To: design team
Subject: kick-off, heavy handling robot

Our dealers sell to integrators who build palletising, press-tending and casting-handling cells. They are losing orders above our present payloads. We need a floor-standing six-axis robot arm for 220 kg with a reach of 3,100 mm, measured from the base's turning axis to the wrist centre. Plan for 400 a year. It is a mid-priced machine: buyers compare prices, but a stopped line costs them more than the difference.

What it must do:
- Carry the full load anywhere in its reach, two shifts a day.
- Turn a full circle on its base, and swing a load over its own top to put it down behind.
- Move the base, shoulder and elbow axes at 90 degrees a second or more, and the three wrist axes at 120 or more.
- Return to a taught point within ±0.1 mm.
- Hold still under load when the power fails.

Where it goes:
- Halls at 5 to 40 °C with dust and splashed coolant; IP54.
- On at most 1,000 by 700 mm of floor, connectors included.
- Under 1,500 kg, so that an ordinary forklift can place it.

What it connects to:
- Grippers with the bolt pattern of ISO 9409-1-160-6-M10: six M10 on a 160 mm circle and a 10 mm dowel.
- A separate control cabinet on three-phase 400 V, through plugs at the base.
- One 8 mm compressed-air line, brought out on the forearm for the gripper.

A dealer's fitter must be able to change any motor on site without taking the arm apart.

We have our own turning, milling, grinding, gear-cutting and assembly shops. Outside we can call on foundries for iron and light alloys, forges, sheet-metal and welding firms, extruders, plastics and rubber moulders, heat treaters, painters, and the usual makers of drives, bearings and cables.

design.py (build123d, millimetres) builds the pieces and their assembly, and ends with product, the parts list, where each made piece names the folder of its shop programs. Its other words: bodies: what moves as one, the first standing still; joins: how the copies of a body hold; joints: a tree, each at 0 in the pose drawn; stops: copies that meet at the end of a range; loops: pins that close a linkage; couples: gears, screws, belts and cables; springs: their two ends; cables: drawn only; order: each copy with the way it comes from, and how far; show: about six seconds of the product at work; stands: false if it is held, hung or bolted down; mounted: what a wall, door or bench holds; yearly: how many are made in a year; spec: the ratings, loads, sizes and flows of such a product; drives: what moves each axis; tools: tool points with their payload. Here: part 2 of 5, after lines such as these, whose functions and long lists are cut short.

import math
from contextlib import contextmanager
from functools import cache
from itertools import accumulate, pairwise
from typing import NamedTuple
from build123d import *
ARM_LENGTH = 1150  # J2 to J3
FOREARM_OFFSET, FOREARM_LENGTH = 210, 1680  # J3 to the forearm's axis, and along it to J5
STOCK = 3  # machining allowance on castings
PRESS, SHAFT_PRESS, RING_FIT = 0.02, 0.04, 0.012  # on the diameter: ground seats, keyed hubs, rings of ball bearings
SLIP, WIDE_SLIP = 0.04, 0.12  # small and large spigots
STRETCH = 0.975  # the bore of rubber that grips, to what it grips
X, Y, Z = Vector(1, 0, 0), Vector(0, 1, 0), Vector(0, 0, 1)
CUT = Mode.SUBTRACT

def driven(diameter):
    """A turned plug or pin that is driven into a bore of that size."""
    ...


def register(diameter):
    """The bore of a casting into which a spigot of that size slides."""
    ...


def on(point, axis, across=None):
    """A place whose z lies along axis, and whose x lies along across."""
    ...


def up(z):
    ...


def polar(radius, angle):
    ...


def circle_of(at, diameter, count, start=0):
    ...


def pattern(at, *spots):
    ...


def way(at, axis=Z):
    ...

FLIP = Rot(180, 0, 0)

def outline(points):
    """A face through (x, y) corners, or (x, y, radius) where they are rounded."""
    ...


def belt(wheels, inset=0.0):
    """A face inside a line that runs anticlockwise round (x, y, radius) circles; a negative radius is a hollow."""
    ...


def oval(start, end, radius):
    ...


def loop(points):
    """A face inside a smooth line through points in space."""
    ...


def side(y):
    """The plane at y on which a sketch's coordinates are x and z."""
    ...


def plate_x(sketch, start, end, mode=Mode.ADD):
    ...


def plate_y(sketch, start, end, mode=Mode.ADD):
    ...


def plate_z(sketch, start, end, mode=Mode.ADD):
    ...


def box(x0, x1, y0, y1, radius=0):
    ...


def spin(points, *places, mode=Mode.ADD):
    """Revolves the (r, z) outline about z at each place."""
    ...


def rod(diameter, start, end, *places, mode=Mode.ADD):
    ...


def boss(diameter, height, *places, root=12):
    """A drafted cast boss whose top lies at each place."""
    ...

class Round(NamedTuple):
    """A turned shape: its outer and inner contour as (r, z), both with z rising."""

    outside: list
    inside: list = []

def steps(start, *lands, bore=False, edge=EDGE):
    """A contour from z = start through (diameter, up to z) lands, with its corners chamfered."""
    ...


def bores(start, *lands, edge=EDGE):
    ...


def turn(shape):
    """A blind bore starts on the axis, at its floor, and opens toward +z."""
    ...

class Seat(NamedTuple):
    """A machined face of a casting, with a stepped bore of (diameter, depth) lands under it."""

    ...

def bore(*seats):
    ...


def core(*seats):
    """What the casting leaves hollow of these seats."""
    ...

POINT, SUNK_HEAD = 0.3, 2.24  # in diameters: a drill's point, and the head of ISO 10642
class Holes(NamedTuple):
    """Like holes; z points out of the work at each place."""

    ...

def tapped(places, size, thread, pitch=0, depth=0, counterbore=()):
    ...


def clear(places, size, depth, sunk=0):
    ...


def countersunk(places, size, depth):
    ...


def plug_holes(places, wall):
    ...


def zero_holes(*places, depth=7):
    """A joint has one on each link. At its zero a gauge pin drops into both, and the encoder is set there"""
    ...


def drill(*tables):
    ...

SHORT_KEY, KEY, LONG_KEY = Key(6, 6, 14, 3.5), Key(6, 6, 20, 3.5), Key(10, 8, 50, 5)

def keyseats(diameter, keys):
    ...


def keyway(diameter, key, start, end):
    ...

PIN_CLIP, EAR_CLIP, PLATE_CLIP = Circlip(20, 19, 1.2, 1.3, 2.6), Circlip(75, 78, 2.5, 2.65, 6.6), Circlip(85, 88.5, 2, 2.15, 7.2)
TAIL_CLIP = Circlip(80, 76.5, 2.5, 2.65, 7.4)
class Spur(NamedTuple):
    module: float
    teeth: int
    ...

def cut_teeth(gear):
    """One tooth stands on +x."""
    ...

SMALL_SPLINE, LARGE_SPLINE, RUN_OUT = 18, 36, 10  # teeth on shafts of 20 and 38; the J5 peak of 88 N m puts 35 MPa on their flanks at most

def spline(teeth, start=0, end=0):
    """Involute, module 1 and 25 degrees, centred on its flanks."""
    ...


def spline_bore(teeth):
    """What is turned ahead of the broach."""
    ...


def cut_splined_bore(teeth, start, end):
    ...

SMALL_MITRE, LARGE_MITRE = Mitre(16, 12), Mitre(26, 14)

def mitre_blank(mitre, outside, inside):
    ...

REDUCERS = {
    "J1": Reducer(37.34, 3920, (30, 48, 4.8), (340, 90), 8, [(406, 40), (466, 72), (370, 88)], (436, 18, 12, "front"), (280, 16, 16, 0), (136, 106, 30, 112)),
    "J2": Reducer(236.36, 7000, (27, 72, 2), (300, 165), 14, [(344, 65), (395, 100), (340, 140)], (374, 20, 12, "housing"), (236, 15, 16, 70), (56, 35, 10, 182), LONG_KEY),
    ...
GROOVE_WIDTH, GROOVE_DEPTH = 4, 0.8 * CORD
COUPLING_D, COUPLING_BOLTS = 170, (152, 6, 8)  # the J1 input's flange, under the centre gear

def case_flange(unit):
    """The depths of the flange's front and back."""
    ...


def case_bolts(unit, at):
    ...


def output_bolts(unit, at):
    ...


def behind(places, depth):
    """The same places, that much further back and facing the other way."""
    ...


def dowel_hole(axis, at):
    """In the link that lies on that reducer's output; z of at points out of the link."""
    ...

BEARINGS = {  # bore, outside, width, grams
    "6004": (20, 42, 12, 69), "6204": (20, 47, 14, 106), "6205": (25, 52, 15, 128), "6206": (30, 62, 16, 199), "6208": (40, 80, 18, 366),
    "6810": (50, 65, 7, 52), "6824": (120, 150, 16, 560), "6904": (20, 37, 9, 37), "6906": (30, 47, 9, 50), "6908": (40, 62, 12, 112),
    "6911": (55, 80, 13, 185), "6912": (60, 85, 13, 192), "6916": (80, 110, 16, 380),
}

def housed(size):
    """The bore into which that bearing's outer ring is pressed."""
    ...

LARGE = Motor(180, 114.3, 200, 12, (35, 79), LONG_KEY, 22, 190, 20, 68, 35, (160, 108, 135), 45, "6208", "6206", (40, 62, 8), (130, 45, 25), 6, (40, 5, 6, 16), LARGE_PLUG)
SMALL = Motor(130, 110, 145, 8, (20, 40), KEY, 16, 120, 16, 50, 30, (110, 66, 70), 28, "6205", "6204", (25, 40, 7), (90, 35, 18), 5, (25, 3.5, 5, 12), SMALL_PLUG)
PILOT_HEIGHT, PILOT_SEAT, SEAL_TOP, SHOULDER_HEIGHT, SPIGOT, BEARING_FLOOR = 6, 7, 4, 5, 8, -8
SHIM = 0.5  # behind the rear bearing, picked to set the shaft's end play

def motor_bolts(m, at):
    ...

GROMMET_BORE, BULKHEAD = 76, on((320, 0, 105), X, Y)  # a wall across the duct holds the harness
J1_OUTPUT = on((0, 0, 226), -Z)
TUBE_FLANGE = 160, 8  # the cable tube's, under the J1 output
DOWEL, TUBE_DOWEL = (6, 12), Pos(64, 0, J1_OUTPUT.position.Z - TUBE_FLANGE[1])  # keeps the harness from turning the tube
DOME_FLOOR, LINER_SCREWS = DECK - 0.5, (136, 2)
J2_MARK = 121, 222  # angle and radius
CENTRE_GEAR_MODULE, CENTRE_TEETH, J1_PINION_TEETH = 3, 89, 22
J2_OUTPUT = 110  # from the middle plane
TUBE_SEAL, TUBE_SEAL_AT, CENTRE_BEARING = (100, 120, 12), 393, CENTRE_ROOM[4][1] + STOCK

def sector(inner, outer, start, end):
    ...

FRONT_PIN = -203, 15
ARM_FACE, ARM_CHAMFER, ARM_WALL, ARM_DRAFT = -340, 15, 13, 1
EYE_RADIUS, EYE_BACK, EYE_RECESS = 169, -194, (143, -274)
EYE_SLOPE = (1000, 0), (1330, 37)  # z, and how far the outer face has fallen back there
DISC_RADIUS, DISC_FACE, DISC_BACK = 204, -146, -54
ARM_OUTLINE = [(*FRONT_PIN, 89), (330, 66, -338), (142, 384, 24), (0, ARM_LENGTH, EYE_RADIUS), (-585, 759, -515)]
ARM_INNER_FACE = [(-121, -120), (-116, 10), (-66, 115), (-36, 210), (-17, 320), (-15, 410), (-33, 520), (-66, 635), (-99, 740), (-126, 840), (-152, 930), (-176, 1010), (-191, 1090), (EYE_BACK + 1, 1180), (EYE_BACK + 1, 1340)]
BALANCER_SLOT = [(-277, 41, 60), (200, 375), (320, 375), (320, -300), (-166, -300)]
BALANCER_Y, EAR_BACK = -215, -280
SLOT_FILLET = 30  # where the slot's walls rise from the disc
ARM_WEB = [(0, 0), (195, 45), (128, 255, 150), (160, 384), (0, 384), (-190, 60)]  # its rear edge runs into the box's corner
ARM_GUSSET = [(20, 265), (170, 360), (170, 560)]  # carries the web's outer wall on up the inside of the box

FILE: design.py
ARM_BOSSES = [(-44, 872, 10), (135, 872, 10), (-104, 382, 10), (-112, 238, 28)]  # x, z, height
ARM_BRACKETS = [on((38, ARM_FACE - 10, 962), -Y), on((14, ARM_FACE - 10, 325), -Y, -X)]
ARM_WINDOWS = [(45, 500), (55, 790)]  # for the core's prints
J3_OUTPUT = 230  # from the middle plane
BUFFER_D, BUFFER_HEIGHT = 30, 8  # thin and hard, so that the links meet nowhere else when it is crushed
BUFFER_RADIUS, BUFFER_BLOCK, BUFFER_AHEAD = 246, (-30, 10), 4  # the J2 stop: its block's angles, and by what angle a boss stands out of each end
ELBOW_LUG, ELBOW_BUFFERS, J3_MARK = (174, 206, 228, 276, -116), 190, (246, 183)  # the J3 stop: radii, angles and face; the zero's angle and radius
LUG_SLANTS = 12, 2  # its ends lie parallel to the elbow's stop block when they meet it
ARM_SEATS = {
    "J2 reducer": Seat(on((0, DISC_BACK, 0), Y), 0, [(352, 44), (register(REDUCERS["J2"].output[0]), J2_OUTPUT + DISC_BACK)], 1),
    "J3 reducer": Seat(on((0, EYE_BACK, ARM_LENGTH), Y), 0, [(276, 24), (register(REDUCERS["J3"].output[0]), J3_OUTPUT + EYE_BACK)], 1),
    "pin end": Seat(on((FRONT_PIN[0], DISC_BACK, FRONT_PIN[1]), Y), 0, [(45, DISC_BACK - DISC_FACE + 1)], 1),
    "balancer pin": Seat(on((FRONT_PIN[0], ARM_FACE, FRONT_PIN[1]), -Y), 0, [(120, 26), (EAR_CLIP.seat, 44), (60, EAR_BACK - ARM_FACE + 1)], 2),
}
J2_REDUCER, J3_REDUCER = on((0, -J2_OUTPUT, 0), -Y), on((0, -J3_OUTPUT, ARM_LENGTH), -Y)
J2_BUFFERS = [on((0, -33, 0), -Y) * Rot(0, 0, 90 - angle + s * BUFFER_AHEAD) * on((BUFFER_RADIUS, 0, 0), Y * s) for angle, s in zip(BUFFER_BLOCK, (1, -1))]
J3_BUFFERS = [on((0, ELBOW_LUG[4] - BUFFER_D / 2, ARM_LENGTH), -Y) * Rot(0, 0, angle) * on((ELBOW_BUFFERS, 0, 0), Y * s) * Rot(0, -slant, 0) for angle, slant, s in zip(ELBOW_LUG[2:4], LUG_SLANTS, (-1, 1))]
BUFFERS = J2_BUFFERS + J3_BUFFERS
EAR_GROOVE = ARM_SEATS["balancer pin"].at * up(-38)  # its inner wall
ARM_BRACKET_HOLES = tapped([p for at in ARM_BRACKETS for p in pattern(at, (-15, 0), (15, 0))], 8, 14)
ARM_CLAMP_HOLES = tapped([on((x, ARM_FACE - h, z), -Y) for x, z, h in ARM_BOSSES], 10, 16, depth=45)
ARM_BACK_HOLES = Holes([on((x, -130 if z > 500 else -13, z), Y) for x, z, _ in ARM_BOSSES], ARM_CLAMP_HOLES.d, 80)  # tooling holes in line with them
ARM_HOLES = (
    ARM_BRACKET_HOLES, ARM_CLAMP_HOLES, ARM_BACK_HOLES, tapped(BUFFERS, 8, 14),
    tapped(behind(output_bolts(REDUCERS["J2"], J2_REDUCER), 0), 16, 23, depth=28),
    tapped(behind(output_bolts(REDUCERS["J3"], J3_REDUCER), 0), 16, 23, depth=28),
    dowel_hole("J2", J2_REDUCER * FLIP), dowel_hole("J3", J3_REDUCER * FLIP),
    zero_holes(*[on((0, y, z), -Y) * Pos(*polar(*mark[::-1])) * FLIP for y, z, mark in ((DISC_BACK, 0, J2_MARK), (ELBOW_LUG[4], ARM_LENGTH, J3_MARK))]),
)


def arm_blank(wall):
    """The box section: drafted, chamfered toward the outer face, and curved on the inner."""
    face, lean = ARM_FACE + wall, math.tan(math.radians(ARM_DRAFT))
    inner = [Vector(y - wall * 1.06, z) for y, z in ARM_INNER_FACE]
    beyond = Wire([Edge.make_spline(inner), *Wire.make_polygon([inner[-1], (50, inner[-1].Y), (50, inner[0].Y), inner[0]], close=False).edges()])
    with BuildPart() as blank:
        sections = [(face, ARM_CHAMFER + wall / 2), (face + ARM_CHAMFER - wall / 2, wall), (0, wall - face * lean)]
        loft([side(y) * belt(ARM_OUTLINE, inset) for y, inset in sections], ruled=True)
        plate_x(Face(beyond), -400, 300, CUT)
    return blank.part


@cache
def arm_room():
    with BuildPart() as room:
        add(arm_blank(ARM_WALL))
        with BuildPart(mode=Mode.INTERSECT):
            plate_y(outline([(-330, 24), (260, 437), (260, 1035), (-330, 1035)]), ARM_FACE, 0)
            plate_y(box(-205, 260, 70, 500), DISC_FACE + ARM_WALL, 0)
        plate_y(outline([(140, 120, 8), (110, 255, 60), (126, 345, 8), (-20, 345), (-90, 120)]), DISC_FACE + ARM_WALL, DISC_BACK - ARM_WALL)
        plate_y(outline(ARM_GUSSET), DISC_FACE, DISC_FACE + ARM_WALL, CUT)
        spin([(0, -170), (192, -170), (192, DISC_BACK - ARM_WALL - 1, 6), (290, DISC_BACK - ARM_WALL - 1, 6), (290, 10), (0, 10)], on((0, 0, 0), Y), mode=CUT)
        spin([(0, ARM_FACE), (157, ARM_FACE), (157, EYE_BACK - ARM_WALL, 6), (187, EYE_BACK - ARM_WALL, 6), (187, 0), (0, 0)], on((0, 0, ARM_LENGTH), Y), mode=CUT)
    return room.part


@cache
def arm_casting():
    shoulder, elbow = on((0, 0, 0), Y), on((0, 0, ARM_LENGTH), Y)
    with BuildPart() as casting:
        add(arm_blank(0))
        with BuildPart(mode=CUT) as slot:
            plate_y(outline(BALANCER_SLOT), EAR_BACK, DISC_FACE)
            fillet(slot.edges().group_by(Axis.Y)[-1], SLOT_FILLET)
        rod(544, DISC_BACK, 10, shoulder, mode=CUT)  # clear of the cheek and its lugs
        rod(2 * EYE_RADIUS + 8, EYE_BACK, 0, elbow, mode=CUT)
        # the disc on J2, its web, and the boss for the pin's end
        spin([(0, DISC_FACE), (DISC_RADIUS - 2, DISC_FACE, 5), (DISC_RADIUS + 1, DISC_BACK), (0, DISC_BACK)], shoulder)
        plate_y(outline(ARM_WEB), DISC_FACE, DISC_BACK)
        spin([(0, DISC_FACE), (52, DISC_FACE), (48, -85, 6), (0, -85)], on((FRONT_PIN[0], 0, FRONT_PIN[1]), Y))
        plate_y(sector(222, 280, 90 - BUFFER_BLOCK[1], 90 - BUFFER_BLOCK[0]), DISC_BACK - 4, -14)
        boss(BUFFER_D + 2, BUFFER_RADIUS * math.radians(BUFFER_AHEAD), *J2_BUFFERS, root=2)
        with BuildPart():
            plate_y(Pos(0, ARM_LENGTH) * sector(*ELBOW_LUG[:2], ELBOW_LUG[2] - 5, ELBOW_LUG[3] + 5), EYE_BACK, ELBOW_LUG[4])
            for at in J3_BUFFERS:
                split(bisect_by=Plane(at), keep=Keep.BOTTOM)
        # the upper eye, whose face falls back, with its recess, and the bosses on the outer face
        plate_x(outline([*[(ARM_FACE + fall - 0.5, z) for z, fall in EYE_SLOPE], (ARM_FACE - 10, EYE_SLOPE[1][0])]), -250, 250, CUT)
        radius, floor = EYE_RECESS
        spin([(0, ARM_FACE - 1), (radius, ARM_FACE - 1), (radius - 5, floor, 12), (0, floor)], elbow, mode=CUT)
        for x, z, height in ARM_BOSSES:
            boss(30, height, on((x, ARM_FACE - height, z), -Y), root=4)
        for at in ARM_BRACKETS:
            extrude(at * oval((-15, 0), (15, 0), 16), 14, dir=Y)
        add(arm_room(), mode=CUT)
        pin = ARM_SEATS["balancer pin"]
        core(ARM_SEATS["J2 reducer"], ARM_SEATS["J3 reducer"], pin._replace(lands=pin.lands[:-1]))
        for seat in (pin, ARM_SEATS["pin end"]):
            rod(seat.lands[-1][0] - 2 * STOCK, -seat.lands[-1][1], 1, seat.at, mode=CUT)
        for x, z in ARM_WINDOWS:
            plate_y(oval((x, z - 35), (x, z + 35), 45), -200, 0, CUT)
    return casting.part


def make_lower_arm():
    with BuildPart() as arm:
        add(arm_casting())
        bore(*ARM_SEATS.values())
        rod(EAR_CLIP.groove, 0, EAR_CLIP.width, EAR_GROOVE, mode=CUT)
        drill(*ARM_HOLES)
    return arm.part


# ---------------------------------------------------------------- Elbow housing
ELBOW_FRONT, ELBOW_FLANGE, BARREL_RADIUS, MOTOR_FACE = -302, 151, 130, -130
ELBOW_SIDE, SIDE_PLATE, RING_RADIUS, RING_BACK, J3_FLANGE = -112, 24, 168, -68, -15
WHEEL_MODULE, WHEEL_TEETH, PINION_TEETH = 2, 112, 38
WRIST_MOTOR_ANGLES = {"J4": 62, "J5": 0}  # round the forearm's axis
WEB_ANGLE, WEB_WALL = 215, 14  # the front wall lies tangent to the ring
SIDE_OUTLINE = [(0, 0, RING_RADIUS - 2), (-15, 195, 84), (-112, 258, 70), (-170, 281, 40), (-268, 128, 20)]
# A bridge ties the barrel to the motor's cup against the forearm's side swing; its rib stands between two of the reducer's screws
BRIDGE, BRIDGE_FACE, SCREW_WAY = [(-105, 15), (-155, 30), (-170, 100), (-135, 124), (-76, 124), (-50, 105)], J3_FLANGE - STOCK, 24
RIB_ANGLE, RIB_WIDTH = WEB_ANGLE - 3 * 360 / REDUCERS["J3"].case_bolts[1], 30
BRIDGE_RIB = [(110, RING_BACK), (178, RING_BACK), (178, 10), (160, 10), (136, BRIDGE_FACE, 30), (110, BRIDGE_FACE)]  # radius, y
PLATE_D, PLATE_DEPTH = 236, (20, 10)  # the bearing plate lies that deep in the housing and in the extension
EXTENSION_BOLTS, EXTENSION_WASHER = (276, 16, 10), (18, 10.5, 1.6)  # tightened to 25 kN, twice their share of the peak moment: 165 MPa under each washer
ELBOW_PADS = [(-135, (-147, 210), (-112, 210), ELBOW_SIDE + 2), (-108, (-228, 328), (-188, 328), -10)]  # for the user's brackets: face, two holes, root
ELBOW_BRACKET = on((-225, -141, 292), -Y, -X)
END_BRACKET = on((-200, 152, 116), Y - Z, X)  # holds the conduit's end
SERVICE_BRACKET = on((ELBOW_FRONT + 6, 168, 178), -X, Y)


def forearm(x, facing=-1):
    """A place on the forearm's axis, in the elbow's coordinates."""
    return on((x, 0, FOREARM_OFFSET), X * facing, Z)


WRIST_MOTORS = {name: Pos(0, *polar(WHEEL_MODULE * (WHEEL_TEETH + PINION_TEETH) / 2, angle)) * forearm(MOTOR_FACE) for name, angle in WRIST_MOTOR_ANGLES.items()} | {"J6": forearm(MOTOR_FACE)}
WRIST_MOTORS = {name: at * Rot(0, 0, turned) for (name, at), turned in zip(WRIST_MOTORS.items(), (90, 180, 180))}  # sockets outward or down
J3_MOTOR = on((0, J3_FLANGE, 0), -Y, -X)
WHEEL_BEARING_FLOOR, MOTOR_PAD = -141, 59
ELBOW_SEATS = {
    "J3 reducer": Seat(on((0, ELBOW_SIDE, 0), -Y), 332, [(register(REDUCERS["J3"].case[-1][0]), 22)]),
    "J3 motor": Seat(J3_MOTOR * FLIP, 250, [(LARGE.pilot, PILOT_SEAT)]),
    "extension": Seat(forearm(ELBOW_FRONT), 310, [(PLATE_D, PLATE_DEPTH[0])]),
    "wheel bearing": Seat(forearm(WHEEL_BEARING_FLOOR - 13), 92, [(BEARINGS["6911"][1] + PRESS, 13)]),  # the bearing comes on its wheel, and slides in
    **{f"{name} motor": Seat(at * FLIP, 170, [(SMALL.pilot, PILOT_SEAT)]) for name, at in WRIST_MOTORS.items()},
}
J3_CASE = on((0, RING_BACK, 0), -Y) * Rot(0, 0, WEB_ANGLE)
J3_CASE_HOLES = clear(behind(case_bolts(REDUCERS["J3"], J3_CASE), 0), 12, 48, 13)
ELBOW_FLANGE_HOLES = tapped(circle_of(forearm(ELBOW_FRONT), *EXTENSION_BOLTS[:2], 180 / EXTENSION_BOLTS[1]), EXTENSION_BOLTS[2], 20, depth=26)
ELBOW_PLUGS = plug_holes([forearm(-245) * Rot(0, 0, a) * on((BARREL_RADIUS + 1, 0, 0), X) for a in (0, 135)] + [on((0, -45, 0), Y) * Rot(0, 0, a) * on((121, 0, 0), X) for a in (20, 95)], 26)
ELBOW_BRACKET_HOLES = tapped([p for at in (ELBOW_BRACKET, END_BRACKET) for p in pattern(at, (-15, 0), (15, 0))], 8, 14)
SERVICE_HOLES = tapped(pattern(SERVICE_BRACKET, (0, -18), (0, 18)), 6, 10)
WRIST_MOTOR_HOLES = tapped([p for at in WRIST_MOTORS.values() for p in motor_bolts(SMALL, at * FLIP)], 8, 16, depth=24)
SIDE_PLATE_HOLES = Holes(pattern(on((0, ELBOW_SIDE, 0), -Y), (-180, 40), (70, 165), (-80, 172)), 9, SIDE_PLATE + 1)  # tooling holes
ELBOW_MARK = on((0, ELBOW_SIDE + 1, 0), -Y) * Pos(*polar(*J3_MARK[::-1]))
ELBOW_HOLES = (
    WRIST_MOTOR_HOLES, SIDE_PLATE_HOLES, J3_CASE_HOLES, ELBOW_FLANGE_HOLES, ELBOW_PLUGS, ELBOW_BRACKET_HOLES, SERVICE_HOLES,
    tapped(motor_bolts(LARGE, J3_MOTOR * FLIP), 12, 21),
    tapped([at for y, *spots, _ in ELBOW_PADS for at in pattern(on((0, y, 0), -Y), *spots)], 6, 9, depth=12),
    tapped([on((14, ELBOW_SIDE - 5, 238), -Y)], 8, 12),
    zero_holes(ELBOW_MARK, depth=SIDE_PLATE + 2),
)


@cache
def elbow_casting():
    axis, web = forearm(0), on((0, 0, 0), -Y) * Rot(0, 0, WEB_ANGLE) * on((RING_RADIUS, 0, 0), X, -Y)
    front, rear = -ELBOW_FRONT + STOCK, -MOTOR_FACE + 1
    with BuildPart() as casting:
        # side plate with its slot, and the stop block with its two pockets
        plate_y(belt(SIDE_OUTLINE), ELBOW_SIDE, ELBOW_SIDE + SIDE_PLATE)
        plate_y(oval((-105, 279), (-34, 247), 19), ELBOW_SIDE - 1, 0, CUT)
        plate_y(outline([(-140, 94), (-168, 122, 5), (-134, 182, 5), (-92, 208, 5), (-34, 204, 5), (-28, 168), (-92, 144)]), -138, ELBOW_SIDE + 2)
        for pocket in ([(-150, 124), (-131, 113), (-108, 152), (-128, 166)], [(-96, 160), (-84, 156), (-50, 172), (-92, 192)]):
            plate_y(outline([(*p, 3) for p in pocket]), -140, ELBOW_SIDE + 2, CUT)
        for face, *spots, root in ELBOW_PADS:
            plate_y(oval(*spots, 11), face, root)
        extrude(ELBOW_MARK * Rot(0, 0, J3_MARK[0]) * box(-22, 8, -11, 11, 4), SIDE_PLATE, dir=Y)
        boss(26, 5, on((14, ELBOW_SIDE - 5, 238), -Y))
        # the ring on J3 with the cup for its motor
        spin([(0, ELBOW_SIDE - STOCK), (164, ELBOW_SIDE - STOCK), (164, ELBOW_SIDE), (RING_RADIUS, ELBOW_SIDE + 1), (RING_RADIUS, RING_BACK, 4), (122, RING_BACK, 6), (120, J3_FLANGE + STOCK, 2), (0, J3_FLANGE + STOCK)], on((0, 0, 0), Y))
        # the front wall, which widens from the ring to the barrel
        wall = outline([(-20, -ELBOW_SIDE - 1), (262, -ELBOW_SIDE - 1), (262, -70), (190, -86, 40), (60, 0, 150), (-20, -RING_BACK + 2)])
        extrude(web * up(-0.5) * Rot(180, 0, 0) * wall, WEB_WALL, dir=-way(web))
        extrude(web * Pos(150, -25, 1) * oval((-8, 0), (8, 0), 16), 31, dir=-way(web), mode=CUT)
        # the bridge, with cored ways for the screws under it, and its rib
        with BuildPart():
            plate_y(outline(BRIDGE), ELBOW_SIDE + SIDE_PLATE, BRIDGE_FACE)
            rod(SCREW_WAY, 0, -RING_BACK, *J3_CASE_HOLES.places, mode=CUT)
        extrude(on((0, 0, 0), -Y) * Rot(0, 0, RIB_ANGLE) * Rot(-90, 0, 0) * outline(BRIDGE_RIB), RIB_WIDTH / 2, both=True)
        # the barrel, its flange and lugs, and the lobes for two pinions
        spin([(0, front), (ELBOW_FLANGE, front), (ELBOW_FLANGE, front - 25, 2), (BARREL_RADIUS + 1, front - 25, 2), (BARREL_RADIUS, rear, 6), (0, rear)], axis)
        extrude(axis * up(232) * Rot(0, 0, -29) * box(120, 184, -15, 15, 4), 66, dir=-X)
        extrude(ELBOW_BRACKET * box(-29, 29, -14, 14, 8), 80, dir=Y)
        extrude(END_BRACKET * oval((-15, 0), (15, 0), 10), 60, dir=-way(END_BRACKET))
        plate_x(box(120, 182, 148, 208, 8), SERVICE_BRACKET.position.X, -275)
        for name in WRIST_MOTOR_ANGLES:
            spin([(0, 10), (58, 10), (56, 94, 12), (0, 94)], WRIST_MOTORS[name])
        for at in WRIST_MOTORS.values():
            extrude(at * up(-STOCK) * box(-MOTOR_PAD, MOTOR_PAD, -MOTOR_PAD, MOTOR_PAD, 6), STOCK + 2, dir=-X)
            extrude(at * up(1.5) * box(-66, 66, -66, 66, 16), 20.5, dir=-X)
        # rooms
        spin([(0, front + 1), (115, front + 1), (115, 283), (117, 280), (117, 153, 3), (44, 153), (43, 157), (35, 157), (35, 120), (0, 120)], axis, mode=CUT)
        for name in WRIST_MOTOR_ANGLES:
            spin([(0, -10), (45, -10), (45, 82, 4), (0, 82)], WRIST_MOTORS[name], mode=CUT)
        spin([(0, -120), (124, -120), (124, -85, 3), (102, -85, 3), (100, -46, 4), (80, -46), (78, -36), (45, -36), (45, 0), (0, 0)], on((0, 0, 0), Y), mode=CUT)
    return casting.part


def make_elbow_housing():
    with BuildPart() as housing:
        add(elbow_casting())
        bore(*ELBOW_SEATS.values())
        drill(*ELBOW_HOLES)
    return housing.part


# ---------------------------------------------------------------- Extension, along z from the elbow's flange
EXTENSION_LENGTH, EXTENSION_RADIUS, EXTENSION_MOUTH, EXTENSION_FLANGE = 462, 123, 139, 24
EXTENSION_PAD = 300, 165, 100, 136  # middle, length, width, height
J4_REGISTER = 4  # how deep the output sits in the fork
J4_OUTPUT = EXTENSION_LENGTH + 2 + J4_REGISTER
TAIL_WEB, TAIL_HUB, TAIL_BEARING = (19, 31), (126, 41), 21  # a web across the extension; the outer ring of the tail tube's bearing slides in its hub
TAIL_BORE = BEARINGS["6916"][1] + PRESS
EXTENSION_SEATS = {
    "elbow": Seat(FLIP, 310, [(PLATE_D, PLATE_DEPTH[1] + 0.2)]),
    "J4 reducer": Seat(up(EXTENSION_LENGTH), 290, [(253, 42 - J4_REGISTER), (register(REDUCERS["J4"].case[-1][0]), 97)], 1),
    "tail bearing": Seat(up(TAIL_WEB[0]) * FLIP, 0, [(TAIL_BORE, TAIL_HUB[1] - TAIL_WEB[0])], 1),
}
EXTENSION_FLANGE_HOLES = Holes(circle_of(up(EXTENSION_FLANGE), *EXTENSION_BOLTS[:2], 180 / EXTENSION_BOLTS[1]), 11.5, EXTENSION_FLANGE, counterbore=(EXTENSION_WASHER[0] + 1, 11.5))
WEB_HOLES = Holes(behind(output_bolts(REDUCERS["J4"], up(TAIL_WEB[0])), 0), 20, TAIL_WEB[1] - TAIL_WEB[0] + 1)  # the J4 output's screws and their key go through them
EXTENSION_HOLES = (
    EXTENSION_FLANGE_HOLES, WEB_HOLES,
    tapped(case_bolts(REDUCERS["J4"], up(J4_OUTPUT - case_flange(REDUCERS["J4"])[1])), 8, 16),
    tapped(pattern(on((EXTENSION_RADIUS + 12, 0, 262), X), (-17, 0), (17, 0)), 8, 10),
    zero_holes(on((EXTENSION_MOUTH, 0, EXTENSION_LENGTH - 12), X)),
)


@cache
def extension_casting():
    front, cored = EXTENSION_LENGTH + STOCK, TAIL_BORE / 2 - STOCK
    middle, length, width, height = EXTENSION_PAD
    with BuildPart() as casting:
        spin([(0, -STOCK), (ELBOW_FLANGE, -STOCK), (ELBOW_FLANGE, EXTENSION_FLANGE, 2), (EXTENSION_RADIUS + 2, EXTENSION_FLANGE, 3), (EXTENSION_RADIUS, 385, 60), (EXTENSION_MOUTH, 428, 10), (EXTENSION_MOUTH, front), (0, front)])
        ends = (0, middle - (length - width) / 2), (0, middle + (length - width) / 2)
        loft([side(-y) * oval(*ends, width / 2 + spread) for y, spread in ((height, 0), (100, 8))], ruled=True)
        plate_x(oval((-17, 262), (17, 262), 11), 110, EXTENSION_RADIUS + 12)
        hub = [(cored, TAIL_WEB[0]), (cored, TAIL_HUB[1] - 2 * STOCK), (cored + 2 * STOCK, TAIL_HUB[1]), (TAIL_HUB[0] / 2, TAIL_HUB[1], 2), (TAIL_HUB[0] / 2, TAIL_WEB[1], 3)]
        spin([(0, -10), (108, -10), (108, TAIL_WEB[0], 5), *hub, (113, TAIL_WEB[1], 6), (112, 350, 10), (99, 372), (99, front + 1), (0, front + 1)], mode=CUT)
    return casting.part


def make_extension():
    with BuildPart() as extension:
        add(extension_casting())
        bore(*EXTENSION_SEATS.values())
        drill(*EXTENSION_HOLES)
    return extension.part


# ---------------------------------------------------------------- Tail tube, along z from the elbow's flange
# The J4 output's screws also hold a tube that reaches back to a second bearing, so that the wrist is carried at two places.
TAIL_END, TAIL_FACE = 13, J4_OUTPUT - REDUCERS["J4"].output[1]
TAIL_FLANGE, TAIL_ROOT, TAIL_TIP = (202, 17), (124, 100), (86, 68)  # diameter and thickness; outside and bore at each end of the cone
TAIL_BACK, TAIL_LIP = TAIL_FACE - TAIL_FLANGE[1], TAIL_FACE + J4_REGISTER
TAIL_SHOULDER = TAIL_BEARING + BEARINGS["6916"][2]
TAIL_JOURNAL = steps(TAIL_END, (TAIL_CLIP.seat + RING_FIT, TAIL_BEARING - TAIL_CLIP.width), (TAIL_CLIP.groove, TAIL_BEARING), (TAIL_CLIP.seat + RING_FIT, TAIL_SHOULDER), (TAIL_TIP[0] + 6, TAIL_SHOULDER + 2))[:-4]
TAIL_RIM = [(TAIL_ROOT[0] / 2 + 4, TAIL_BACK - STOCK - 1), (TAIL_ROOT[0] / 2 + 4, TAIL_BACK), *steps(TAIL_BACK, (TAIL_FLANGE[0], TAIL_LIP))]
TAIL_SEAT = Seat(up(TAIL_LIP), TAIL_FLANGE[0] + 2 * STOCK + 2, [(REDUCERS["J4"].output[0], J4_REGISTER)])
TAIL_HOLES = clear(behind(output_bolts(REDUCERS["J4"], up(TAIL_BACK)), 0), REDUCERS["J4"].output_bolts[2], TAIL_FLANGE[1] + 1)


@cache
def tail_casting():
    rim, end, face = TAIL_FLANGE[0] / 2 + STOCK, TAIL_END - STOCK, TAIL_LIP + STOCK
    outside = [(TAIL_TIP[0] / 2, end), (TAIL_ROOT[0] / 2, TAIL_BACK - STOCK, 4), (rim, TAIL_BACK - STOCK, 2), (rim, face)]
    inside = [(TAIL_ROOT[1] / 2, face), (TAIL_ROOT[1] / 2, TAIL_BACK), (TAIL_TIP[1] / 2, TAIL_SHOULDER + 10), (TAIL_TIP[1] / 2, end)]
    with BuildPart() as casting:
        spin([*outside, *inside])
    return casting.part


def make_tail_tube():
    """The journal, the flange's back and rim, and the recess that centres it on the output are turned."""
    far = TAIL_FLANGE[0]
    with BuildPart() as tube:
        add(tail_casting())
        spin([(0, 0), (0, TAIL_END), *TAIL_JOURNAL, (far, TAIL_SHOULDER), (far, 0)], mode=CUT)
        spin([*TAIL_RIM, (far, TAIL_LIP), (far, TAIL_RIM[0][1])], mode=CUT)
        bore(TAIL_SEAT)
        drill(TAIL_HOLES)
    return tube.part


# ---------------------------------------------------------------- Wrist fork and its cover
FORK_HALF, FORK_NEAR, FORK_FAR, FORK_GAP = 107, -142, 175, 108
FORK_END = FOREARM_LENGTH + ELBOW_FRONT - J4_OUTPUT + J4_REGISTER
SIDE_MODULE, SIDE_TEETH, FAST_TEETH = 2.5, 58, 29  # the J6 train turns three times as fast as that of J5, so it has five small gears
IDLER_X = SIDE_MODULE * SIDE_TEETH
CROSS_X = 2 * IDLER_X
IDLER_PLACES = [k * SIDE_MODULE * FAST_TEETH for k in (1, 2, 3)]
GEAR_FLOOR, GEAR_ROOM, FLOOR_MILLED, COVER_MILLED = -125, 87, 58, 81
NECK_WALL, MIDDLE_SEAL = (378, 392), (38, 50, 7)  # shuts the bevels' room off from the neck
NECK_FROM, NECK_STEP, NECK_RADIUS, TUBE_RADIUS = 273, 37, 104, 116
FORK_NECK = [(-128, 170, 6), (-128, 170, 6), (-126, 165, 5.2), (-118, 143, 3.6), (-109, 116, 2.5), (-105, 106, 2.1)]  # y from, y to, squareness

FORK_WINDOW = [(-130, -FORK_GAP), (150, -FORK_GAP, 60), (196, -75, 25), (196, 52, 25), (95, 140, 120), (-130, 140)]
FORK_FLANGE, CAGE_D, LID_D = 134, 164, 192
CARRIER_D, CARRIER_FLANGE, CARRIER_BOLTS = 80, (112, 7), (96, 4, 5)
GASKET, COVER_HEIGHT, COVER_ROOM = 1, 21, 15.5
COVER_CIRCLE = 97
COVER_SCREWS = [(x + dx, dz) for x, s in ((0, -1), (CROSS_X, 1)) for dx, dz in (polar(s * COVER_CIRCLE, a) for a in (-54, -18, 18, 54))] + [(k * CROSS_X / 4, s * COVER_CIRCLE) for k in range(5) for s in (-1, 1)]
J5_REDUCER = on((0, 76, 0), -Y)
CAGE_BOLTS = 184, 6, 6


def cross_axis(x, y=0):
    """A place on one of the wrist's cross axes, with z toward the cover."""
    return on((x, y, 0), -Y)


FORK_SEATS = {
    "J5 carrier": Seat(cross_axis(0, GEAR_FLOOR), 0, [(CARRIER_FLANGE[0] + 1, CARRIER_FLANGE[1]), (register(CARRIER_D), 18)], 1),
    "cross carrier": Seat(cross_axis(CROSS_X, GEAR_FLOOR), 0, [(CARRIER_FLANGE[0] + 1, CARRIER_FLANGE[1]), (register(CARRIER_D), 26)], 1),
    "J5 reducer": Seat(on((0, FORK_FAR, 0), Y), 0, [(LID_D + 1, 43), (register(REDUCERS["J5"].case[0][0]), 68)], 1),
    "cage": Seat(on((CROSS_X, FORK_FAR + 2, 0), Y), 212, [(CAGE_D, 30)]),
    "J4 reducer": Seat(on((FORK_END, 0, 0), X, Z), 2 * FORK_FLANGE + 4, [(register(REDUCERS["J4"].output[0]), J4_REGISTER)]),
}
J4_FACE = FORK_SEATS["J4 reducer"].at * up(-J4_REGISTER)
SEAL_HOLE = Holes([on((NECK_WALL[1], 0, 0), X, Z)], MIDDLE_SEAL[1], MIDDLE_SEAL[2] + 1)  # drilled down the neck
IDLER_HOLES = Holes([cross_axis(x, GEAR_FLOOR) for x in IDLER_PLACES], 24, 28, reamed=True)
FORK_PLUGS = plug_holes([on((CROSS_X, 40, FORK_HALF), Z), on((CROSS_X - 30, -40, FORK_HALF), Z)], 34)
SIDE_PLUGS = plug_holes([on((x, -133.5, FORK_HALF), Z) for x in (36, CROSS_X - 36)], 24)  # inlet and outlet of the room under the cover
CARRIER_THREADS = tapped([p for x in (0, CROSS_X) for p in circle_of(cross_axis(x, GEAR_FLOOR + CARRIER_FLANGE[1]), *CARRIER_BOLTS[:2], 45)], CARRIER_BOLTS[2], 12, depth=15)
FORK_HOLES = (
    CARRIER_THREADS, IDLER_HOLES, FORK_PLUGS, SIDE_PLUGS, dowel_hole("J4", J4_FACE),
    zero_holes(on((FORK_END - 7.5, 0, FORK_FLANGE), Z), on((0, FORK_GAP + 12, 100.6), Z)),
    tapped(pattern(cross_axis(0, FORK_NEAR), *COVER_SCREWS), 6, 13),
    tapped(behind(case_bolts(REDUCERS["J5"], J5_REDUCER), case_flange(REDUCERS["J5"])[0]), 8, 18, depth=20.7),
    tapped(circle_of(FORK_SEATS["cage"].at, *CAGE_BOLTS[:2]), CAGE_BOLTS[2], 13),
    tapped(output_bolts(REDUCERS["J4"], J4_FACE), 10, 21),
    tapped([on((x, y, z), -Z) for x, z in ((300, -132), (730, -126)) for y in (-17, 17)], 8, 12),
    tapped([on((718, y, 126), Z) for y in (-17, 17)], 8, 12),
)


def neck_section(x, y0, y1, half, squareness):
    """A smooth outline across x, between an ellipse (2) and a rectangle."""
    points = []
    for k in range(32):
        c, s = polar(1, k * 360 / 32)
        reach = (abs(c) ** squareness + abs(s) ** squareness) ** (-1 / squareness)
        points.append((x, (y0 + y1) / 2 + (y1 - y0) / 2 * c * reach, half * s * reach))
    return loop(points)


def neck_sections():
    """From the fork's square root into the tube, which widens toward its flange."""
    count = (FORK_END - NECK_FROM) // NECK_STEP + 1
    radii = [NECK_RADIUS + (TUBE_RADIUS - NECK_RADIUS) * k / (count - len(FORK_NECK) - 1) for k in range(count - len(FORK_NECK))]
    rows = [(y0, y1, NECK_RADIUS, n) for y0, y1, n in FORK_NECK] + [(-r, r, r, 2) for r in radii]
    return [neck_section(NECK_FROM + k * NECK_STEP, *row) for k, row in enumerate(rows)]


@cache
def fork_casting():
    axis = on((0, 0, 0), X)
    with BuildPart() as casting:
        plate_y(oval((0, 0), (CROSS_X, 0), FORK_HALF), FORK_NEAR - STOCK, FORK_FAR)
        fillet(casting.edges().group_by(Axis.Y)[-1], 4)
        loft(neck_sections())
        spin([(0, FORK_END - 26), (111, FORK_END - 26), (121, FORK_END - 15, 4), (FORK_FLANGE, FORK_END - 15, 2), (FORK_FLANGE, FORK_END + STOCK), (0, FORK_END + STOCK)], axis)
        plate_z(outline(FORK_WINDOW), -120, 120, CUT)
        spin([(0, FORK_GAP), (100, FORK_GAP, 3), (102, 145), (0, 145)], on((0, 0, 0), Y))
        boss(30, 16, on((118, 104, -52), -Y), root=30)
        rod(202, -10, STOCK, FORK_SEATS["cage"].at)
        # lugs for the user's cables
        for x, bottom, top in ((300, -132, -100), (730, -126, -105), (718, 105, 126)):
            plate_z(oval((x, -17), (x, 17), 11), bottom, top)
        # rooms
        plate_y(oval((0, 0), (CROSS_X, 0), GEAR_ROOM), FORK_NEAR - 10, GEAR_FLOOR - STOCK, CUT)
        rod(CARRIER_D - 2 * STOCK, -26, STOCK + 1, FORK_SEATS["J5 carrier"].at, FORK_SEATS["cross carrier"].at, mode=CUT)
        spin([(0, FORK_GAP - 1), (76, FORK_GAP - 1), (77, 135), (93, 135, 3), (93.5, FORK_FAR + 1), (0, FORK_FAR + 1)], on((0, 0, 0), Y), mode=CUT)
        spin([(0, -100), (86, -100, 6), (86, 146), (CAGE_D / 2 - STOCK, 148), (CAGE_D / 2 - STOCK, 190), (0, 190)], on((CROSS_X, 0, 0), Y), mode=CUT)
        plate_z(outline([(260, 60), (212, 60, 6), (120, 140, 6), (120, 160, 6), (186, 160, 6), (196, 142, 6), (260, 142)]), -72, 72, CUT)
        (front, back), hole, end = NECK_WALL, MIDDLE_SEAL[1] / 2 - STOCK, FORK_END - 36
        neck = [(hole, front), (hole, back), (86, back, 10), (92, 440, 30), (104, end, 8), (35, end), (35, FORK_END + 10)]
        spin([(0, CROSS_X), (80, CROSS_X), (80, front, 4), *neck, (0, FORK_END + 10)], axis, mode=CUT)
    return casting.part


def make_wrist_fork():
    with BuildPart() as fork:
        add(fork_casting())
        split(bisect_by=side(FORK_NEAR), keep=Keep.BOTTOM)
        plate_y(oval((0, 0), (CROSS_X, 0), FLOOR_MILLED), FORK_NEAR, GEAR_FLOOR, CUT)
        bore(*FORK_SEATS.values())
        drill(*FORK_HOLES)
        spin([(0, 1), (SEAL_HOLE.d / 2, 1), (SEAL_HOLE.d / 2, -SEAL_HOLE.depth), (0, -SEAL_HOLE.depth - POINT * SEAL_HOLE.d)], *SEAL_HOLE.places, mode=CUT)
    return fork.part


COVER_HOLES = clear(pattern(up(COVER_HEIGHT), *COVER_SCREWS), 6, COVER_HEIGHT, 8)


@cache
def cover_casting():
    ends = (0, 0), (CROSS_X, 0)
    with BuildPart() as casting:
        loft([up(z) * oval(*ends, FORK_HALF - inset) for z, inset in ((-STOCK, 0), (COVER_HEIGHT, 1))], ruled=True)
        fillet(casting.edges().group_by(Axis.Z)[-1], 11)
        loft([up(z) * oval(*ends, GEAR_ROOM - inset) for z, inset in ((-STOCK, 0), (COVER_ROOM - STOCK, 1))], ruled=True, mode=CUT)
        fillet(casting.edges().filter_by_position(Axis.Z, COVER_ROOM - STOCK - 0.1, COVER_ROOM - STOCK + 0.1), 3)
    return casting.part


def make_wrist_cover():
    with BuildPart() as cover:
        add(cover_casting())
        split(bisect_by=Plane.XY)
        plate_z(oval((0, 0), (CROSS_X, 0), COVER_MILLED), 0, COVER_ROOM, CUT)
        drill(COVER_HOLES)
    return cover.part


# ---------------------------------------------------------------- Tilting housing
HUB_RADIUS, HUB_HALF, NOSE_RADIUS, NOSE_END = 103, 105, 95, -186
J6_REDUCER = on((NOSE_END - case_flange(REDUCERS["J6"])[1], 0, 0), -X, Z)
SUPPORT_SEAL = 80, 110, 8
BEVEL_PLATE_D, BEVEL_PLATE_FROM, BEVEL_PLATE_TO = 84, 46, 69  # it has the carriers' flange
HAND_SEATS = {
    "support bearing": Seat(on((0, -HUB_HALF, 0), -Y), 212, [(housed("6916"), SUPPORT_SEAL[2] + BEARINGS["6916"][2] + 1)]),
    "J5 reducer": Seat(on((0, HUB_HALF, 0), Y), 212, [(register(REDUCERS["J5"].output[0]), HUB_HALF - J5_REDUCER.position.Y)]),
    "J6 reducer": Seat(on((NOSE_END, 0, 0), -X), 200, [(register(REDUCERS["J6"].case[-1][0]), 35)]),
    "bevel plate": Seat(on((-BEVEL_PLATE_TO, 0, 0), -X), 0, [(CARRIER_FLANGE[0] + 1, CARRIER_FLANGE[1]), (register(BEVEL_PLATE_D), BEVEL_PLATE_TO - BEVEL_PLATE_FROM + 1)], 1),
}
NOSE_PLUG = Rot(-47, 0, 0) * on((-130, 2.5 - NOSE_RADIUS, 0), -Y)
HAND_PLUGS = plug_holes([NOSE_PLUG, on((HUB_RADIUS, -20, 0), X)], 24)._replace(thread=16)  # the grease runs from the nose past the mitre pair to the hub's back
HAND_HOLES = (
    HAND_PLUGS, dowel_hole("J5", J5_REDUCER * FLIP),
    zero_holes(on((0, HUB_HALF - 10, HUB_RADIUS), Z), on((NOSE_END + 10, -NOSE_RADIUS, 0), -Y)),
    tapped(circle_of(on((CARRIER_FLANGE[1] - BEVEL_PLATE_TO, 0, 0), -X, Z), *CARRIER_BOLTS[:2], 45), CARRIER_BOLTS[2], 10),
    tapped(behind(output_bolts(REDUCERS["J5"], J5_REDUCER), 0), 10, 18),
    tapped(case_bolts(REDUCERS["J6"], J6_REDUCER * up(-case_flange(REDUCERS["J6"])[1])), 8, 16),
)


@cache
def hand_casting():
    hub, nose, half = on((0, 0, 0), Y), on((0, 0, 0), -X), HUB_HALF + STOCK
    with BuildPart() as casting:
        rod(2 * HUB_RADIUS, -half, half, hub)
        rod(2 * NOSE_RADIUS, 0, STOCK - NOSE_END, nose)
        fillet(casting.edges(Select.NEW), 8)
        spin([(0, 0), (11, 0), (13, 4), (0, 4)], NOSE_PLUG, mode=CUT)
        # rooms
        with BuildPart(mode=CUT):
            spin([(0, -half), (48, -half), (48, -67), (66, -67), (68, -91, 6), (90, -91, 6), (90, 48, 10), (16, 48), (16, half), (0, half)], hub)
            rod(142, BEVEL_PLATE_FROM - 8, 110, nose, mode=CUT)
        spin([(0, 20), (38, 20), (38, BEVEL_PLATE_TO), (59, BEVEL_PLATE_TO), (60, 104), (73, 112, 6), (74, 200), (0, 200)], nose, mode=CUT)
    return casting.part


def make_tilting_housing():
    with BuildPart() as housing:
        add(hand_casting())
        bore(*HAND_SEATS.values())
        drill(*HAND_HOLES)
    return housing.part


# ---------------------------------------------------------------- J1 drive
TUBE_BORE, TUBE_FOOT, TUBE_TOP, LINER_TOP, GROMMET_HEIGHT = 84, J1_OUTPUT.position.Z - TUBE_FLANGE[1], DOME_FLOOR - 1, DOME_FLOOR + 12, 9
HARNESS = {  # the diameters of the robot cables, which bear 180 degrees of twist a metre, and of the air hose
    "J1 signal": 7, "J1 power": 14, "J2 signal": 7, "J2 power": 14, "J6 signal": 7, "J6 power": 10, "J5 signal": 7,
    "J5 power": 10, "air": 8, "J3 power": 14, "J3 signal": 7, "J4 power": 10, "J4 signal": 7,
}


def ringed(names, radius, start):
    """Those cables side by side on a circle, with like gaps."""
    gap = (math.tau * radius - sum(HARNESS[name] for name in names)) / len(names)
    arcs = accumulate(((HARNESS[a] + HARNESS[b]) / 2 + gap for a, b in pairwise(names)), initial=0)
    return {name: Rot(0, 0, start + math.degrees(arc / radius)) * Pos(radius, 0, 0) for name, arc in zip(names, arcs)}


IN_GROMMET = ringed(list(HARNESS), 27, 45)
WHEEL_FOOT = J1_OUTPUT.position.Z + REDUCERS["J1"].input[3]
CENTRE_SPUR = Spur(CENTRE_GEAR_MODULE, CENTRE_TEETH, WHEEL_FOOT - 2, WHEEL_FOOT + 30)
J1_SPUR = Spur(CENTRE_GEAR_MODULE, J1_PINION_TEETH, 40, LARGE.hub_end)
CABLE_TUBE = Round(
    steps(TUBE_FOOT, (TUBE_FLANGE[0] - WIDE_SLIP, J1_OUTPUT.position.Z), (TUBE_SEAL[0], TUBE_TOP), edge=1),
    bores(TUBE_FOOT, (TUBE_BORE, TUBE_TOP), edge=2),
)
TUBE_HOLE = Holes([TUBE_DOWEL * FLIP], DOWEL[0] + 0.2, 4.5)
TUBE_LINER = Round(steps(TUBE_TOP - 25, (TUBE_BORE - 1, DOME_FLOOR), (150, LINER_TOP), edge=1), bores(TUBE_TOP - 25, (GROMMET_BORE, LINER_TOP), edge=2))  # it turns with the turret
LINER_HOLES = clear(circle_of(up(LINER_TOP), *LINER_SCREWS), 5, LINER_TOP - DOME_FLOOR + 1)
CENTRE_GEAR = Round(
    steps(CENTRE_SPUR.start, (CENTRE_SPUR.outside, CENTRE_SPUR.end), (128, CENTRE_BEARING), (BEARINGS["6824"][0] + PRESS, CENTRE_BEARING + BEARINGS["6824"][2])),
    bores(CENTRE_SPUR.start, (COUPLING_D + SLIP, WHEEL_FOOT), (REDUCERS["J1"].input[1], CENTRE_BEARING + BEARINGS["6824"][2])),
)
CENTRE_GEAR_HOLES = clear(circle_of(up(CENTRE_SPUR.end), *COUPLING_BOLTS[:2]), COUPLING_BOLTS[2], 32, 10)


def make_cable_tube():
    with BuildPart() as tube:
        turn(CABLE_TUBE)
        drill(TUBE_HOLE)
    return tube.part


def grommet_sketch():
    """It grips each cable, and so takes its pull and twist off the connectors. Slits let it onto a harness that has its plugs on."""
    holes = [at * shape for name, at in IN_GROMMET.items() for shape in (Circle(STRETCH * HARNESS[name] / 2), box(0, GROMMET_BORE / 2, -0.5, 0.5))]
    return (Circle((GROMMET_BORE + 1) / 2) - holes).face()


def make_harness_grommet():
    section = grommet_sketch()
    with BuildPart() as grommet:
        plate_z(section, 0, GROMMET_HEIGHT)
    return grommet.part


def make_centre_gear():
    with BuildPart() as gear:
        turn(CENTRE_GEAR)
        drill(CENTRE_GEAR_HOLES)
        cut_teeth(CENTRE_SPUR)
    return gear.part


def pinion_shape(m, gear):
    recess = [(m.end_washer[0] + 3, gear.end)] * (gear.end > m.hub_end)
    return Round(steps(SHOULDER_HEIGHT, (m.shaft[0] + 17, gear.start), (gear.outside, gear.end)), bores(SHOULDER_HEIGHT, (m.shaft[0], m.hub_end), *recess))


def make_pinion(m, gear):
    with BuildPart() as pinion:
        turn(pinion_shape(m, gear))
        keyway(m.shaft[0], m.key, SHOULDER_HEIGHT, gear.end)
        cut_teeth(gear)
    return pinion.part


# ---------------------------------------------------------------- Forearm shafts, along z from J3
J5_SPUR, J4_SPUR = Spur(WHEEL_MODULE, WHEEL_TEETH, 158, 178), Spur(WHEEL_MODULE, WHEEL_TEETH, 184, 204)
SHORT_SPUR, LONG_SPUR = (Spur(WHEEL_MODULE, PINION_TEETH, wheel.start + MOTOR_FACE - 2, wheel.end + MOTOR_FACE + 2) for wheel in (J5_SPUR, J4_SPUR))
PLATE_FROM, PLATE_TO, PLATE_SEAL = -ELBOW_FRONT - PLATE_DEPTH[0], -ELBOW_FRONT + PLATE_DEPTH[1], (60, 85, 8)
PLATE_BEARING = PLATE_FROM + 3, PLATE_FROM + 3 + BEARINGS["6912"][2]  # between a shoulder and a circlip
CROSSING = FOREARM_LENGTH - CROSS_X
MITRE_BEARING, MITRE_HUB_END, BRACKET_BEARING = BEVEL_PLATE_FROM, BEVEL_PLATE_FROM + BEARINGS["6906"][2], 59  # from the cones' apex
LONG_HUB_END, NEEDLES, COUPLING_END, FLOAT = 76, (26, 16), 200, 0.3
INNER_FLOAT = 0.8  # at each end of the inner shaft: the aluminium forearm shrinks more than it does
INNER_D, MIDDLE_D, OUTER_D, MIDDLE_BORE, OUTER_BORE = 20, 38, 60, 25.4, 47.625
OUTER_FROM, OUTER_TO, MIDDLE_FROM, J5_HUB_END = 236, 740, J4_SPUR.end, 232
OUTER_KEYS, MIDDLE_KEYS = [(KEY, 258), (KEY, 720)], [(KEY, 218)]
RELIEF_LENGTH, RELIEF_CORNER, LEAD_IN = 14.5, 2.25, 0.8  # the two long shafts are too long for the lathe, so a ball mill cuts the grooves for the hob
MIDDLE_RELIEF, INNER_RELIEFS = CROSSING - 90, (COUPLING_END + INNER_FLOAT - RELIEF_LENGTH, CROSSING - MITRE_HUB_END - INNER_FLOAT)
MIDDLE_SPLINE = spline(LARGE_SPLINE, MIDDLE_RELIEF + RELIEF_LENGTH - RELIEF_CORNER, CROSSING - 57)
INNER_SPLINES = spline(SMALL_SPLINE, 172, INNER_RELIEFS[0] + RELIEF_CORNER), spline(SMALL_SPLINE, INNER_RELIEFS[1] + RELIEF_LENGTH - RELIEF_CORNER, CROSSING - 27)
# Two sealed needle bearings in the middle shaft keep the grease out of it, and all but clamp the inner shaft's span.
# That whirls at over 5000 rpm and the middle shaft at 3750; they turn at 2835 and 960 at most.
STEADY_DEPTH = 100
STEADIES = MIDDLE_FROM + STEADY_DEPTH - NEEDLES[1], MIDDLE_SPLINE.end - STEADY_DEPTH


def relieved(contour, teeth, *starts):
    rim, floor = teeth.outside / 2, teeth.relief / 2
    grooves = [p for z in starts for p in ((rim, z), (floor, z, RELIEF_CORNER), (floor, z + RELIEF_LENGTH, RELIEF_CORNER), (rim, z + RELIEF_LENGTH))]
    return sorted([*contour, *grooves], key=lambda p: p[1])


OUTER_SHAFT = Round(
    steps(OUTER_FROM, (OUTER_D + PRESS, PLATE_BEARING[1]), (OUTER_D - SLIP, OUTER_TO), edge=1),
    bores(OUTER_FROM, (MIDDLE_SEAL[1], OUTER_FROM + MIDDLE_SEAL[2] + 1), (OUTER_BORE, OUTER_TO), edge=0.7),
)
MIDDLE_LANDS = (MIDDLE_D + SHAFT_PRESS, J5_HUB_END), (MIDDLE_D - SLIP, MIDDLE_RELIEF - 1), (MIDDLE_SPLINE.outside, MIDDLE_SPLINE.end)
MIDDLE_SHAFT = Round(
    relieved(steps(MIDDLE_FROM, *MIDDLE_LANDS, edge=LEAD_IN), MIDDLE_SPLINE, MIDDLE_RELIEF),
    bores(MIDDLE_FROM, (NEEDLES[0] + 0.3, STEADIES[0]), (NEEDLES[0] - PRESS, STEADIES[0] + NEEDLES[1]), (MIDDLE_BORE, STEADIES[1]),
          (NEEDLES[0] - PRESS, STEADIES[1] + NEEDLES[1]), (NEEDLES[0] + 0.3, MIDDLE_SPLINE.end), edge=LEAD_IN),
)
INNER_LANDS = *(land for z in STEADIES for land in ((INNER_SPLINES[0].outside, z - 7), (INNER_D, z + NEEDLES[1] + 7))), (INNER_SPLINES[1].outside, INNER_SPLINES[1].end)
INNER_SHAFT = Round(relieved(steps(INNER_SPLINES[0].start, *INNER_LANDS, edge=LEAD_IN), INNER_SPLINES[0], *INNER_RELIEFS))  # it floats between its two hubs
COUPLING_BORE = SMALL.shaft[0] - 0.01
J4_WHEEL_BORE = OUTER_D + PRESS - SHAFT_PRESS  # the wheel shares its seat with a ball bearing, which takes less
J5_WHEEL = Round(
    steps(-WHEEL_BEARING_FLOOR, (BEARINGS["6911"][0] + PRESS, BEARINGS["6911"][2] - WHEEL_BEARING_FLOOR), (62, J5_SPUR.start), (J5_SPUR.outside, J5_SPUR.end), (54, J5_HUB_END)),
    bores(-WHEEL_BEARING_FLOOR, (MIDDLE_D, J5_HUB_END)),
)
# The middle shaft floats between its ball bearing and this washer, which runs on the outer shaft's end.
MIDDLE_FLOAT = 0.5
THRUST_WASHER = OUTER_D - 2, MIDDLE_D + 0.2, OUTER_FROM - J5_HUB_END - MIDDLE_FLOAT  # outside, bore, thickness
J4_WHEEL = Round(steps(J4_SPUR.start, (J4_SPUR.outside, J4_SPUR.end), (76, PLATE_BEARING[0] - 5), (70, PLATE_BEARING[0])), bores(J4_SPUR.start, (J4_WHEEL_BORE, PLATE_BEARING[0])))
COUPLING_FROM = SHOULDER_HEIGHT - MOTOR_FACE  # it is pressed home on the motor shaft's shoulder
COUPLING = Round(steps(COUPLING_FROM, (35, COUPLING_END)), bores(COUPLING_FROM, (COUPLING_BORE, INNER_SPLINES[0].start), (spline_bore(SMALL_SPLINE), COUPLING_END), edge=1))


def grooved(diameter, middle, play=SLIP, width=GROOVE_WIDTH):
    """The lands of an O-ring's groove in a spigot."""
    return (diameter - play, middle - width / 2), (diameter - 2 * GROOVE_DEPTH, middle + width / 2)


PLATE_RINGS = PLATE_FROM + 9, PLATE_TO - 4.5  # in the elbow housing, and in the extension
BEARING_PLATE = Round(
    steps(PLATE_FROM, *(land for z in PLATE_RINGS for land in grooved(PLATE_D, z, WIDE_SLIP)), (PLATE_D - WIDE_SLIP, PLATE_TO)),
    bores(PLATE_FROM, (78, PLATE_BEARING[0]), (housed("6912"), PLATE_BEARING[1]), (PLATE_CLIP.groove, PLATE_BEARING[1] + PLATE_CLIP.width), (housed("6912"), PLATE_TO), edge=0.4),
)


def make_shaft(shape, splines, *keyed):
    """keyed: a diameter and the keys in it."""
    with BuildPart() as shaft:
        turn(shape)
        for teeth in splines:
            cut_teeth(teeth)
        for diameter, seats in keyed:
            keyseats(diameter, seats)
    return shaft.part


def make_wheel(shape, gear):
    with BuildPart() as wheel:
        turn(shape)
        keyway(2 * shape.inside[1][0], KEY, shape.outside[0][1], shape.outside[-1][1])
        cut_teeth(gear)
    return wheel.part


def make_coupling():
    with BuildPart() as coupling:
        turn(COUPLING)
        keyway(SMALL.shaft[0], KEY, COUPLING_FROM, COUPLING_END)
        cut_splined_bore(SMALL_SPLINE, COUPLING_FROM, COUPLING_END)
    return coupling.part


def make_bearing_plate():
    with BuildPart() as plate:
        turn(BEARING_PLATE)
    return plate.part


# ---------------------------------------------------------------- Wrist gearing, along z from the cones' apex
CROSS_SHAFT_D, SLEEVE_D = 20, BEARINGS["6908"][0]
CARRIER_FROM, CARRIER_TO, CARRIER_RING = 79, -GEAR_FLOOR, 113
CARRIER_BEARINGS = CARRIER_FROM, CARRIER_TO - 4 - BEARINGS["6908"][2]
J6_SPUR, J5_SIDE_SPUR = Spur(SIDE_MODULE, FAST_TEETH, 127, 139), Spur(SIDE_MODULE, SIDE_TEETH, 141, 157)
IDLER_SPUR, SMALL_IDLER_SPUR = Spur(SIDE_MODULE, SIDE_TEETH, -2, BEARINGS["6004"][2]), Spur(SIDE_MODULE, FAST_TEETH, -1.5, 11)
IDLER_FROM, IDLER_TO = 128, 154
SMALL_IDLER_TO = IDLER_FROM + BEARINGS["6904"][2]
SPACER = 25, IDLER_TO - BEARINGS["6004"][2] - SMALL_IDLER_TO
SLEEVE_END, SLEEVE_KEY, NEEDLE_PLACES, GEAR_SEAT = J5_SIDE_SPUR.start - 0.4, 132.5, (27, 124), 18
MITRE_HUB = [(35, MITRE_BEARING), (BEARINGS["6906"][0] + RING_FIT, MITRE_HUB_END)]
SMALL_BEVEL = mitre_blank(SMALL_MITRE, MITRE_HUB, [(INNER_D, MITRE_HUB_END)])
INNER_BEVEL = mitre_blank(SMALL_MITRE, MITRE_HUB, [(spline_bore(SMALL_SPLINE), MITRE_HUB_END)])
LONG_BEVEL = mitre_blank(LARGE_MITRE, [(54, BRACKET_BEARING - 1), (BEARINGS["6810"][0] + RING_FIT, LONG_HUB_END)], [(housed("6906"), MITRE_HUB_END + SHIM), (spline_bore(LARGE_SPLINE), LONG_HUB_END)])
CROSS_HUB_END = BRACKET_BEARING + BEARINGS["6906"][2]
CROSS_BEVEL = mitre_blank(LARGE_MITRE, [(35, BRACKET_BEARING), (BEARINGS["6906"][0] + RING_FIT, CROSS_HUB_END)], [(spline_bore(SMALL_SPLINE), CROSS_HUB_END)])
SLEEVE = mitre_blank(
    SMALL_MITRE, [(46, CARRIER_FROM), (SLEEVE_D + PRESS, SLEEVE_END)],
    [(NEEDLES[0] - PRESS, NEEDLE_PLACES[0] + NEEDLES[1]), (CROSS_SHAFT_D + 2, NEEDLE_PLACES[1]), (NEEDLES[0] - PRESS, SLEEVE_END)],
)
CARRIER_BORE = BEARINGS["6908"][1] + PRESS  # the outer rings stand still, and slide in from both ends against one shoulder
CARRIER = Round(
    steps(CARRIER_FROM, *grooved(CARRIER_D, CARRIER_RING, -PRESS), (CARRIER_D + PRESS, CARRIER_TO - CARRIER_FLANGE[1]), (CARRIER_FLANGE[0], CARRIER_TO)),
    bores(CARRIER_FROM, (CARRIER_BORE, CARRIER_FROM + BEARINGS["6908"][2]), (56, CARRIER_BEARINGS[1]), (CARRIER_BORE, CARRIER_TO)),
)
CARRIER_HOLES = countersunk(circle_of(up(CARRIER_TO), *CARRIER_BOLTS[:2], 45), CARRIER_BOLTS[2], CARRIER_FLANGE[1])
J6_GEAR = Round(steps(CARRIER_TO - 4, (52, J6_SPUR.start), (J6_SPUR.outside, J6_SPUR.end), (52, SLEEVE_END - 0.6)), bores(CARRIER_TO - 4, (SLEEVE_D - PRESS, SLEEVE_END - 0.6)))
J5_GEAR = Round(steps(J5_SIDE_SPUR.start, (J5_SIDE_SPUR.outside, J5_SIDE_SPUR.end)), bores(J5_SIDE_SPUR.start, (GEAR_SEAT, J5_SIDE_SPUR.end)))
IDLER = Round(steps(IDLER_SPUR.start, (IDLER_SPUR.outside, IDLER_SPUR.end)), bores(IDLER_SPUR.start, (36, 0), (BEARINGS["6004"][1] - PRESS, IDLER_SPUR.end)))
SMALL_IDLER = Round(steps(SMALL_IDLER_SPUR.start, (SMALL_IDLER_SPUR.outside, SMALL_IDLER_SPUR.end)), bores(SMALL_IDLER_SPUR.start, (33, 0), (BEARINGS["6904"][1] - PRESS, SMALL_IDLER_SPUR.end)))
PIN_JOURNAL = PIN_CLIP.seat - PRESS  # the inner rings stand still, and slide on between the pin's collar and a circlip
IDLER_PIN, SHORT_IDLER_PIN = (
    Round(steps(FORK_GAP + 1, (driven(IDLER_HOLES.d), -GEAR_FLOOR), (28, IDLER_FROM), (PIN_JOURNAL, z), (PIN_CLIP.groove, z + PIN_CLIP.width), (PIN_JOURNAL, z + 3)))
    for z in (IDLER_TO, SMALL_IDLER_TO)
)
FLANGE_SHAFT = Round(steps(NEEDLE_PLACES[0], (driven(INNER_D), MITRE_HUB_END), (INNER_D - SLIP, 165)))
FLANGE_SHAFT_KEYS = [(KEY, 41), (KEY, 150)]
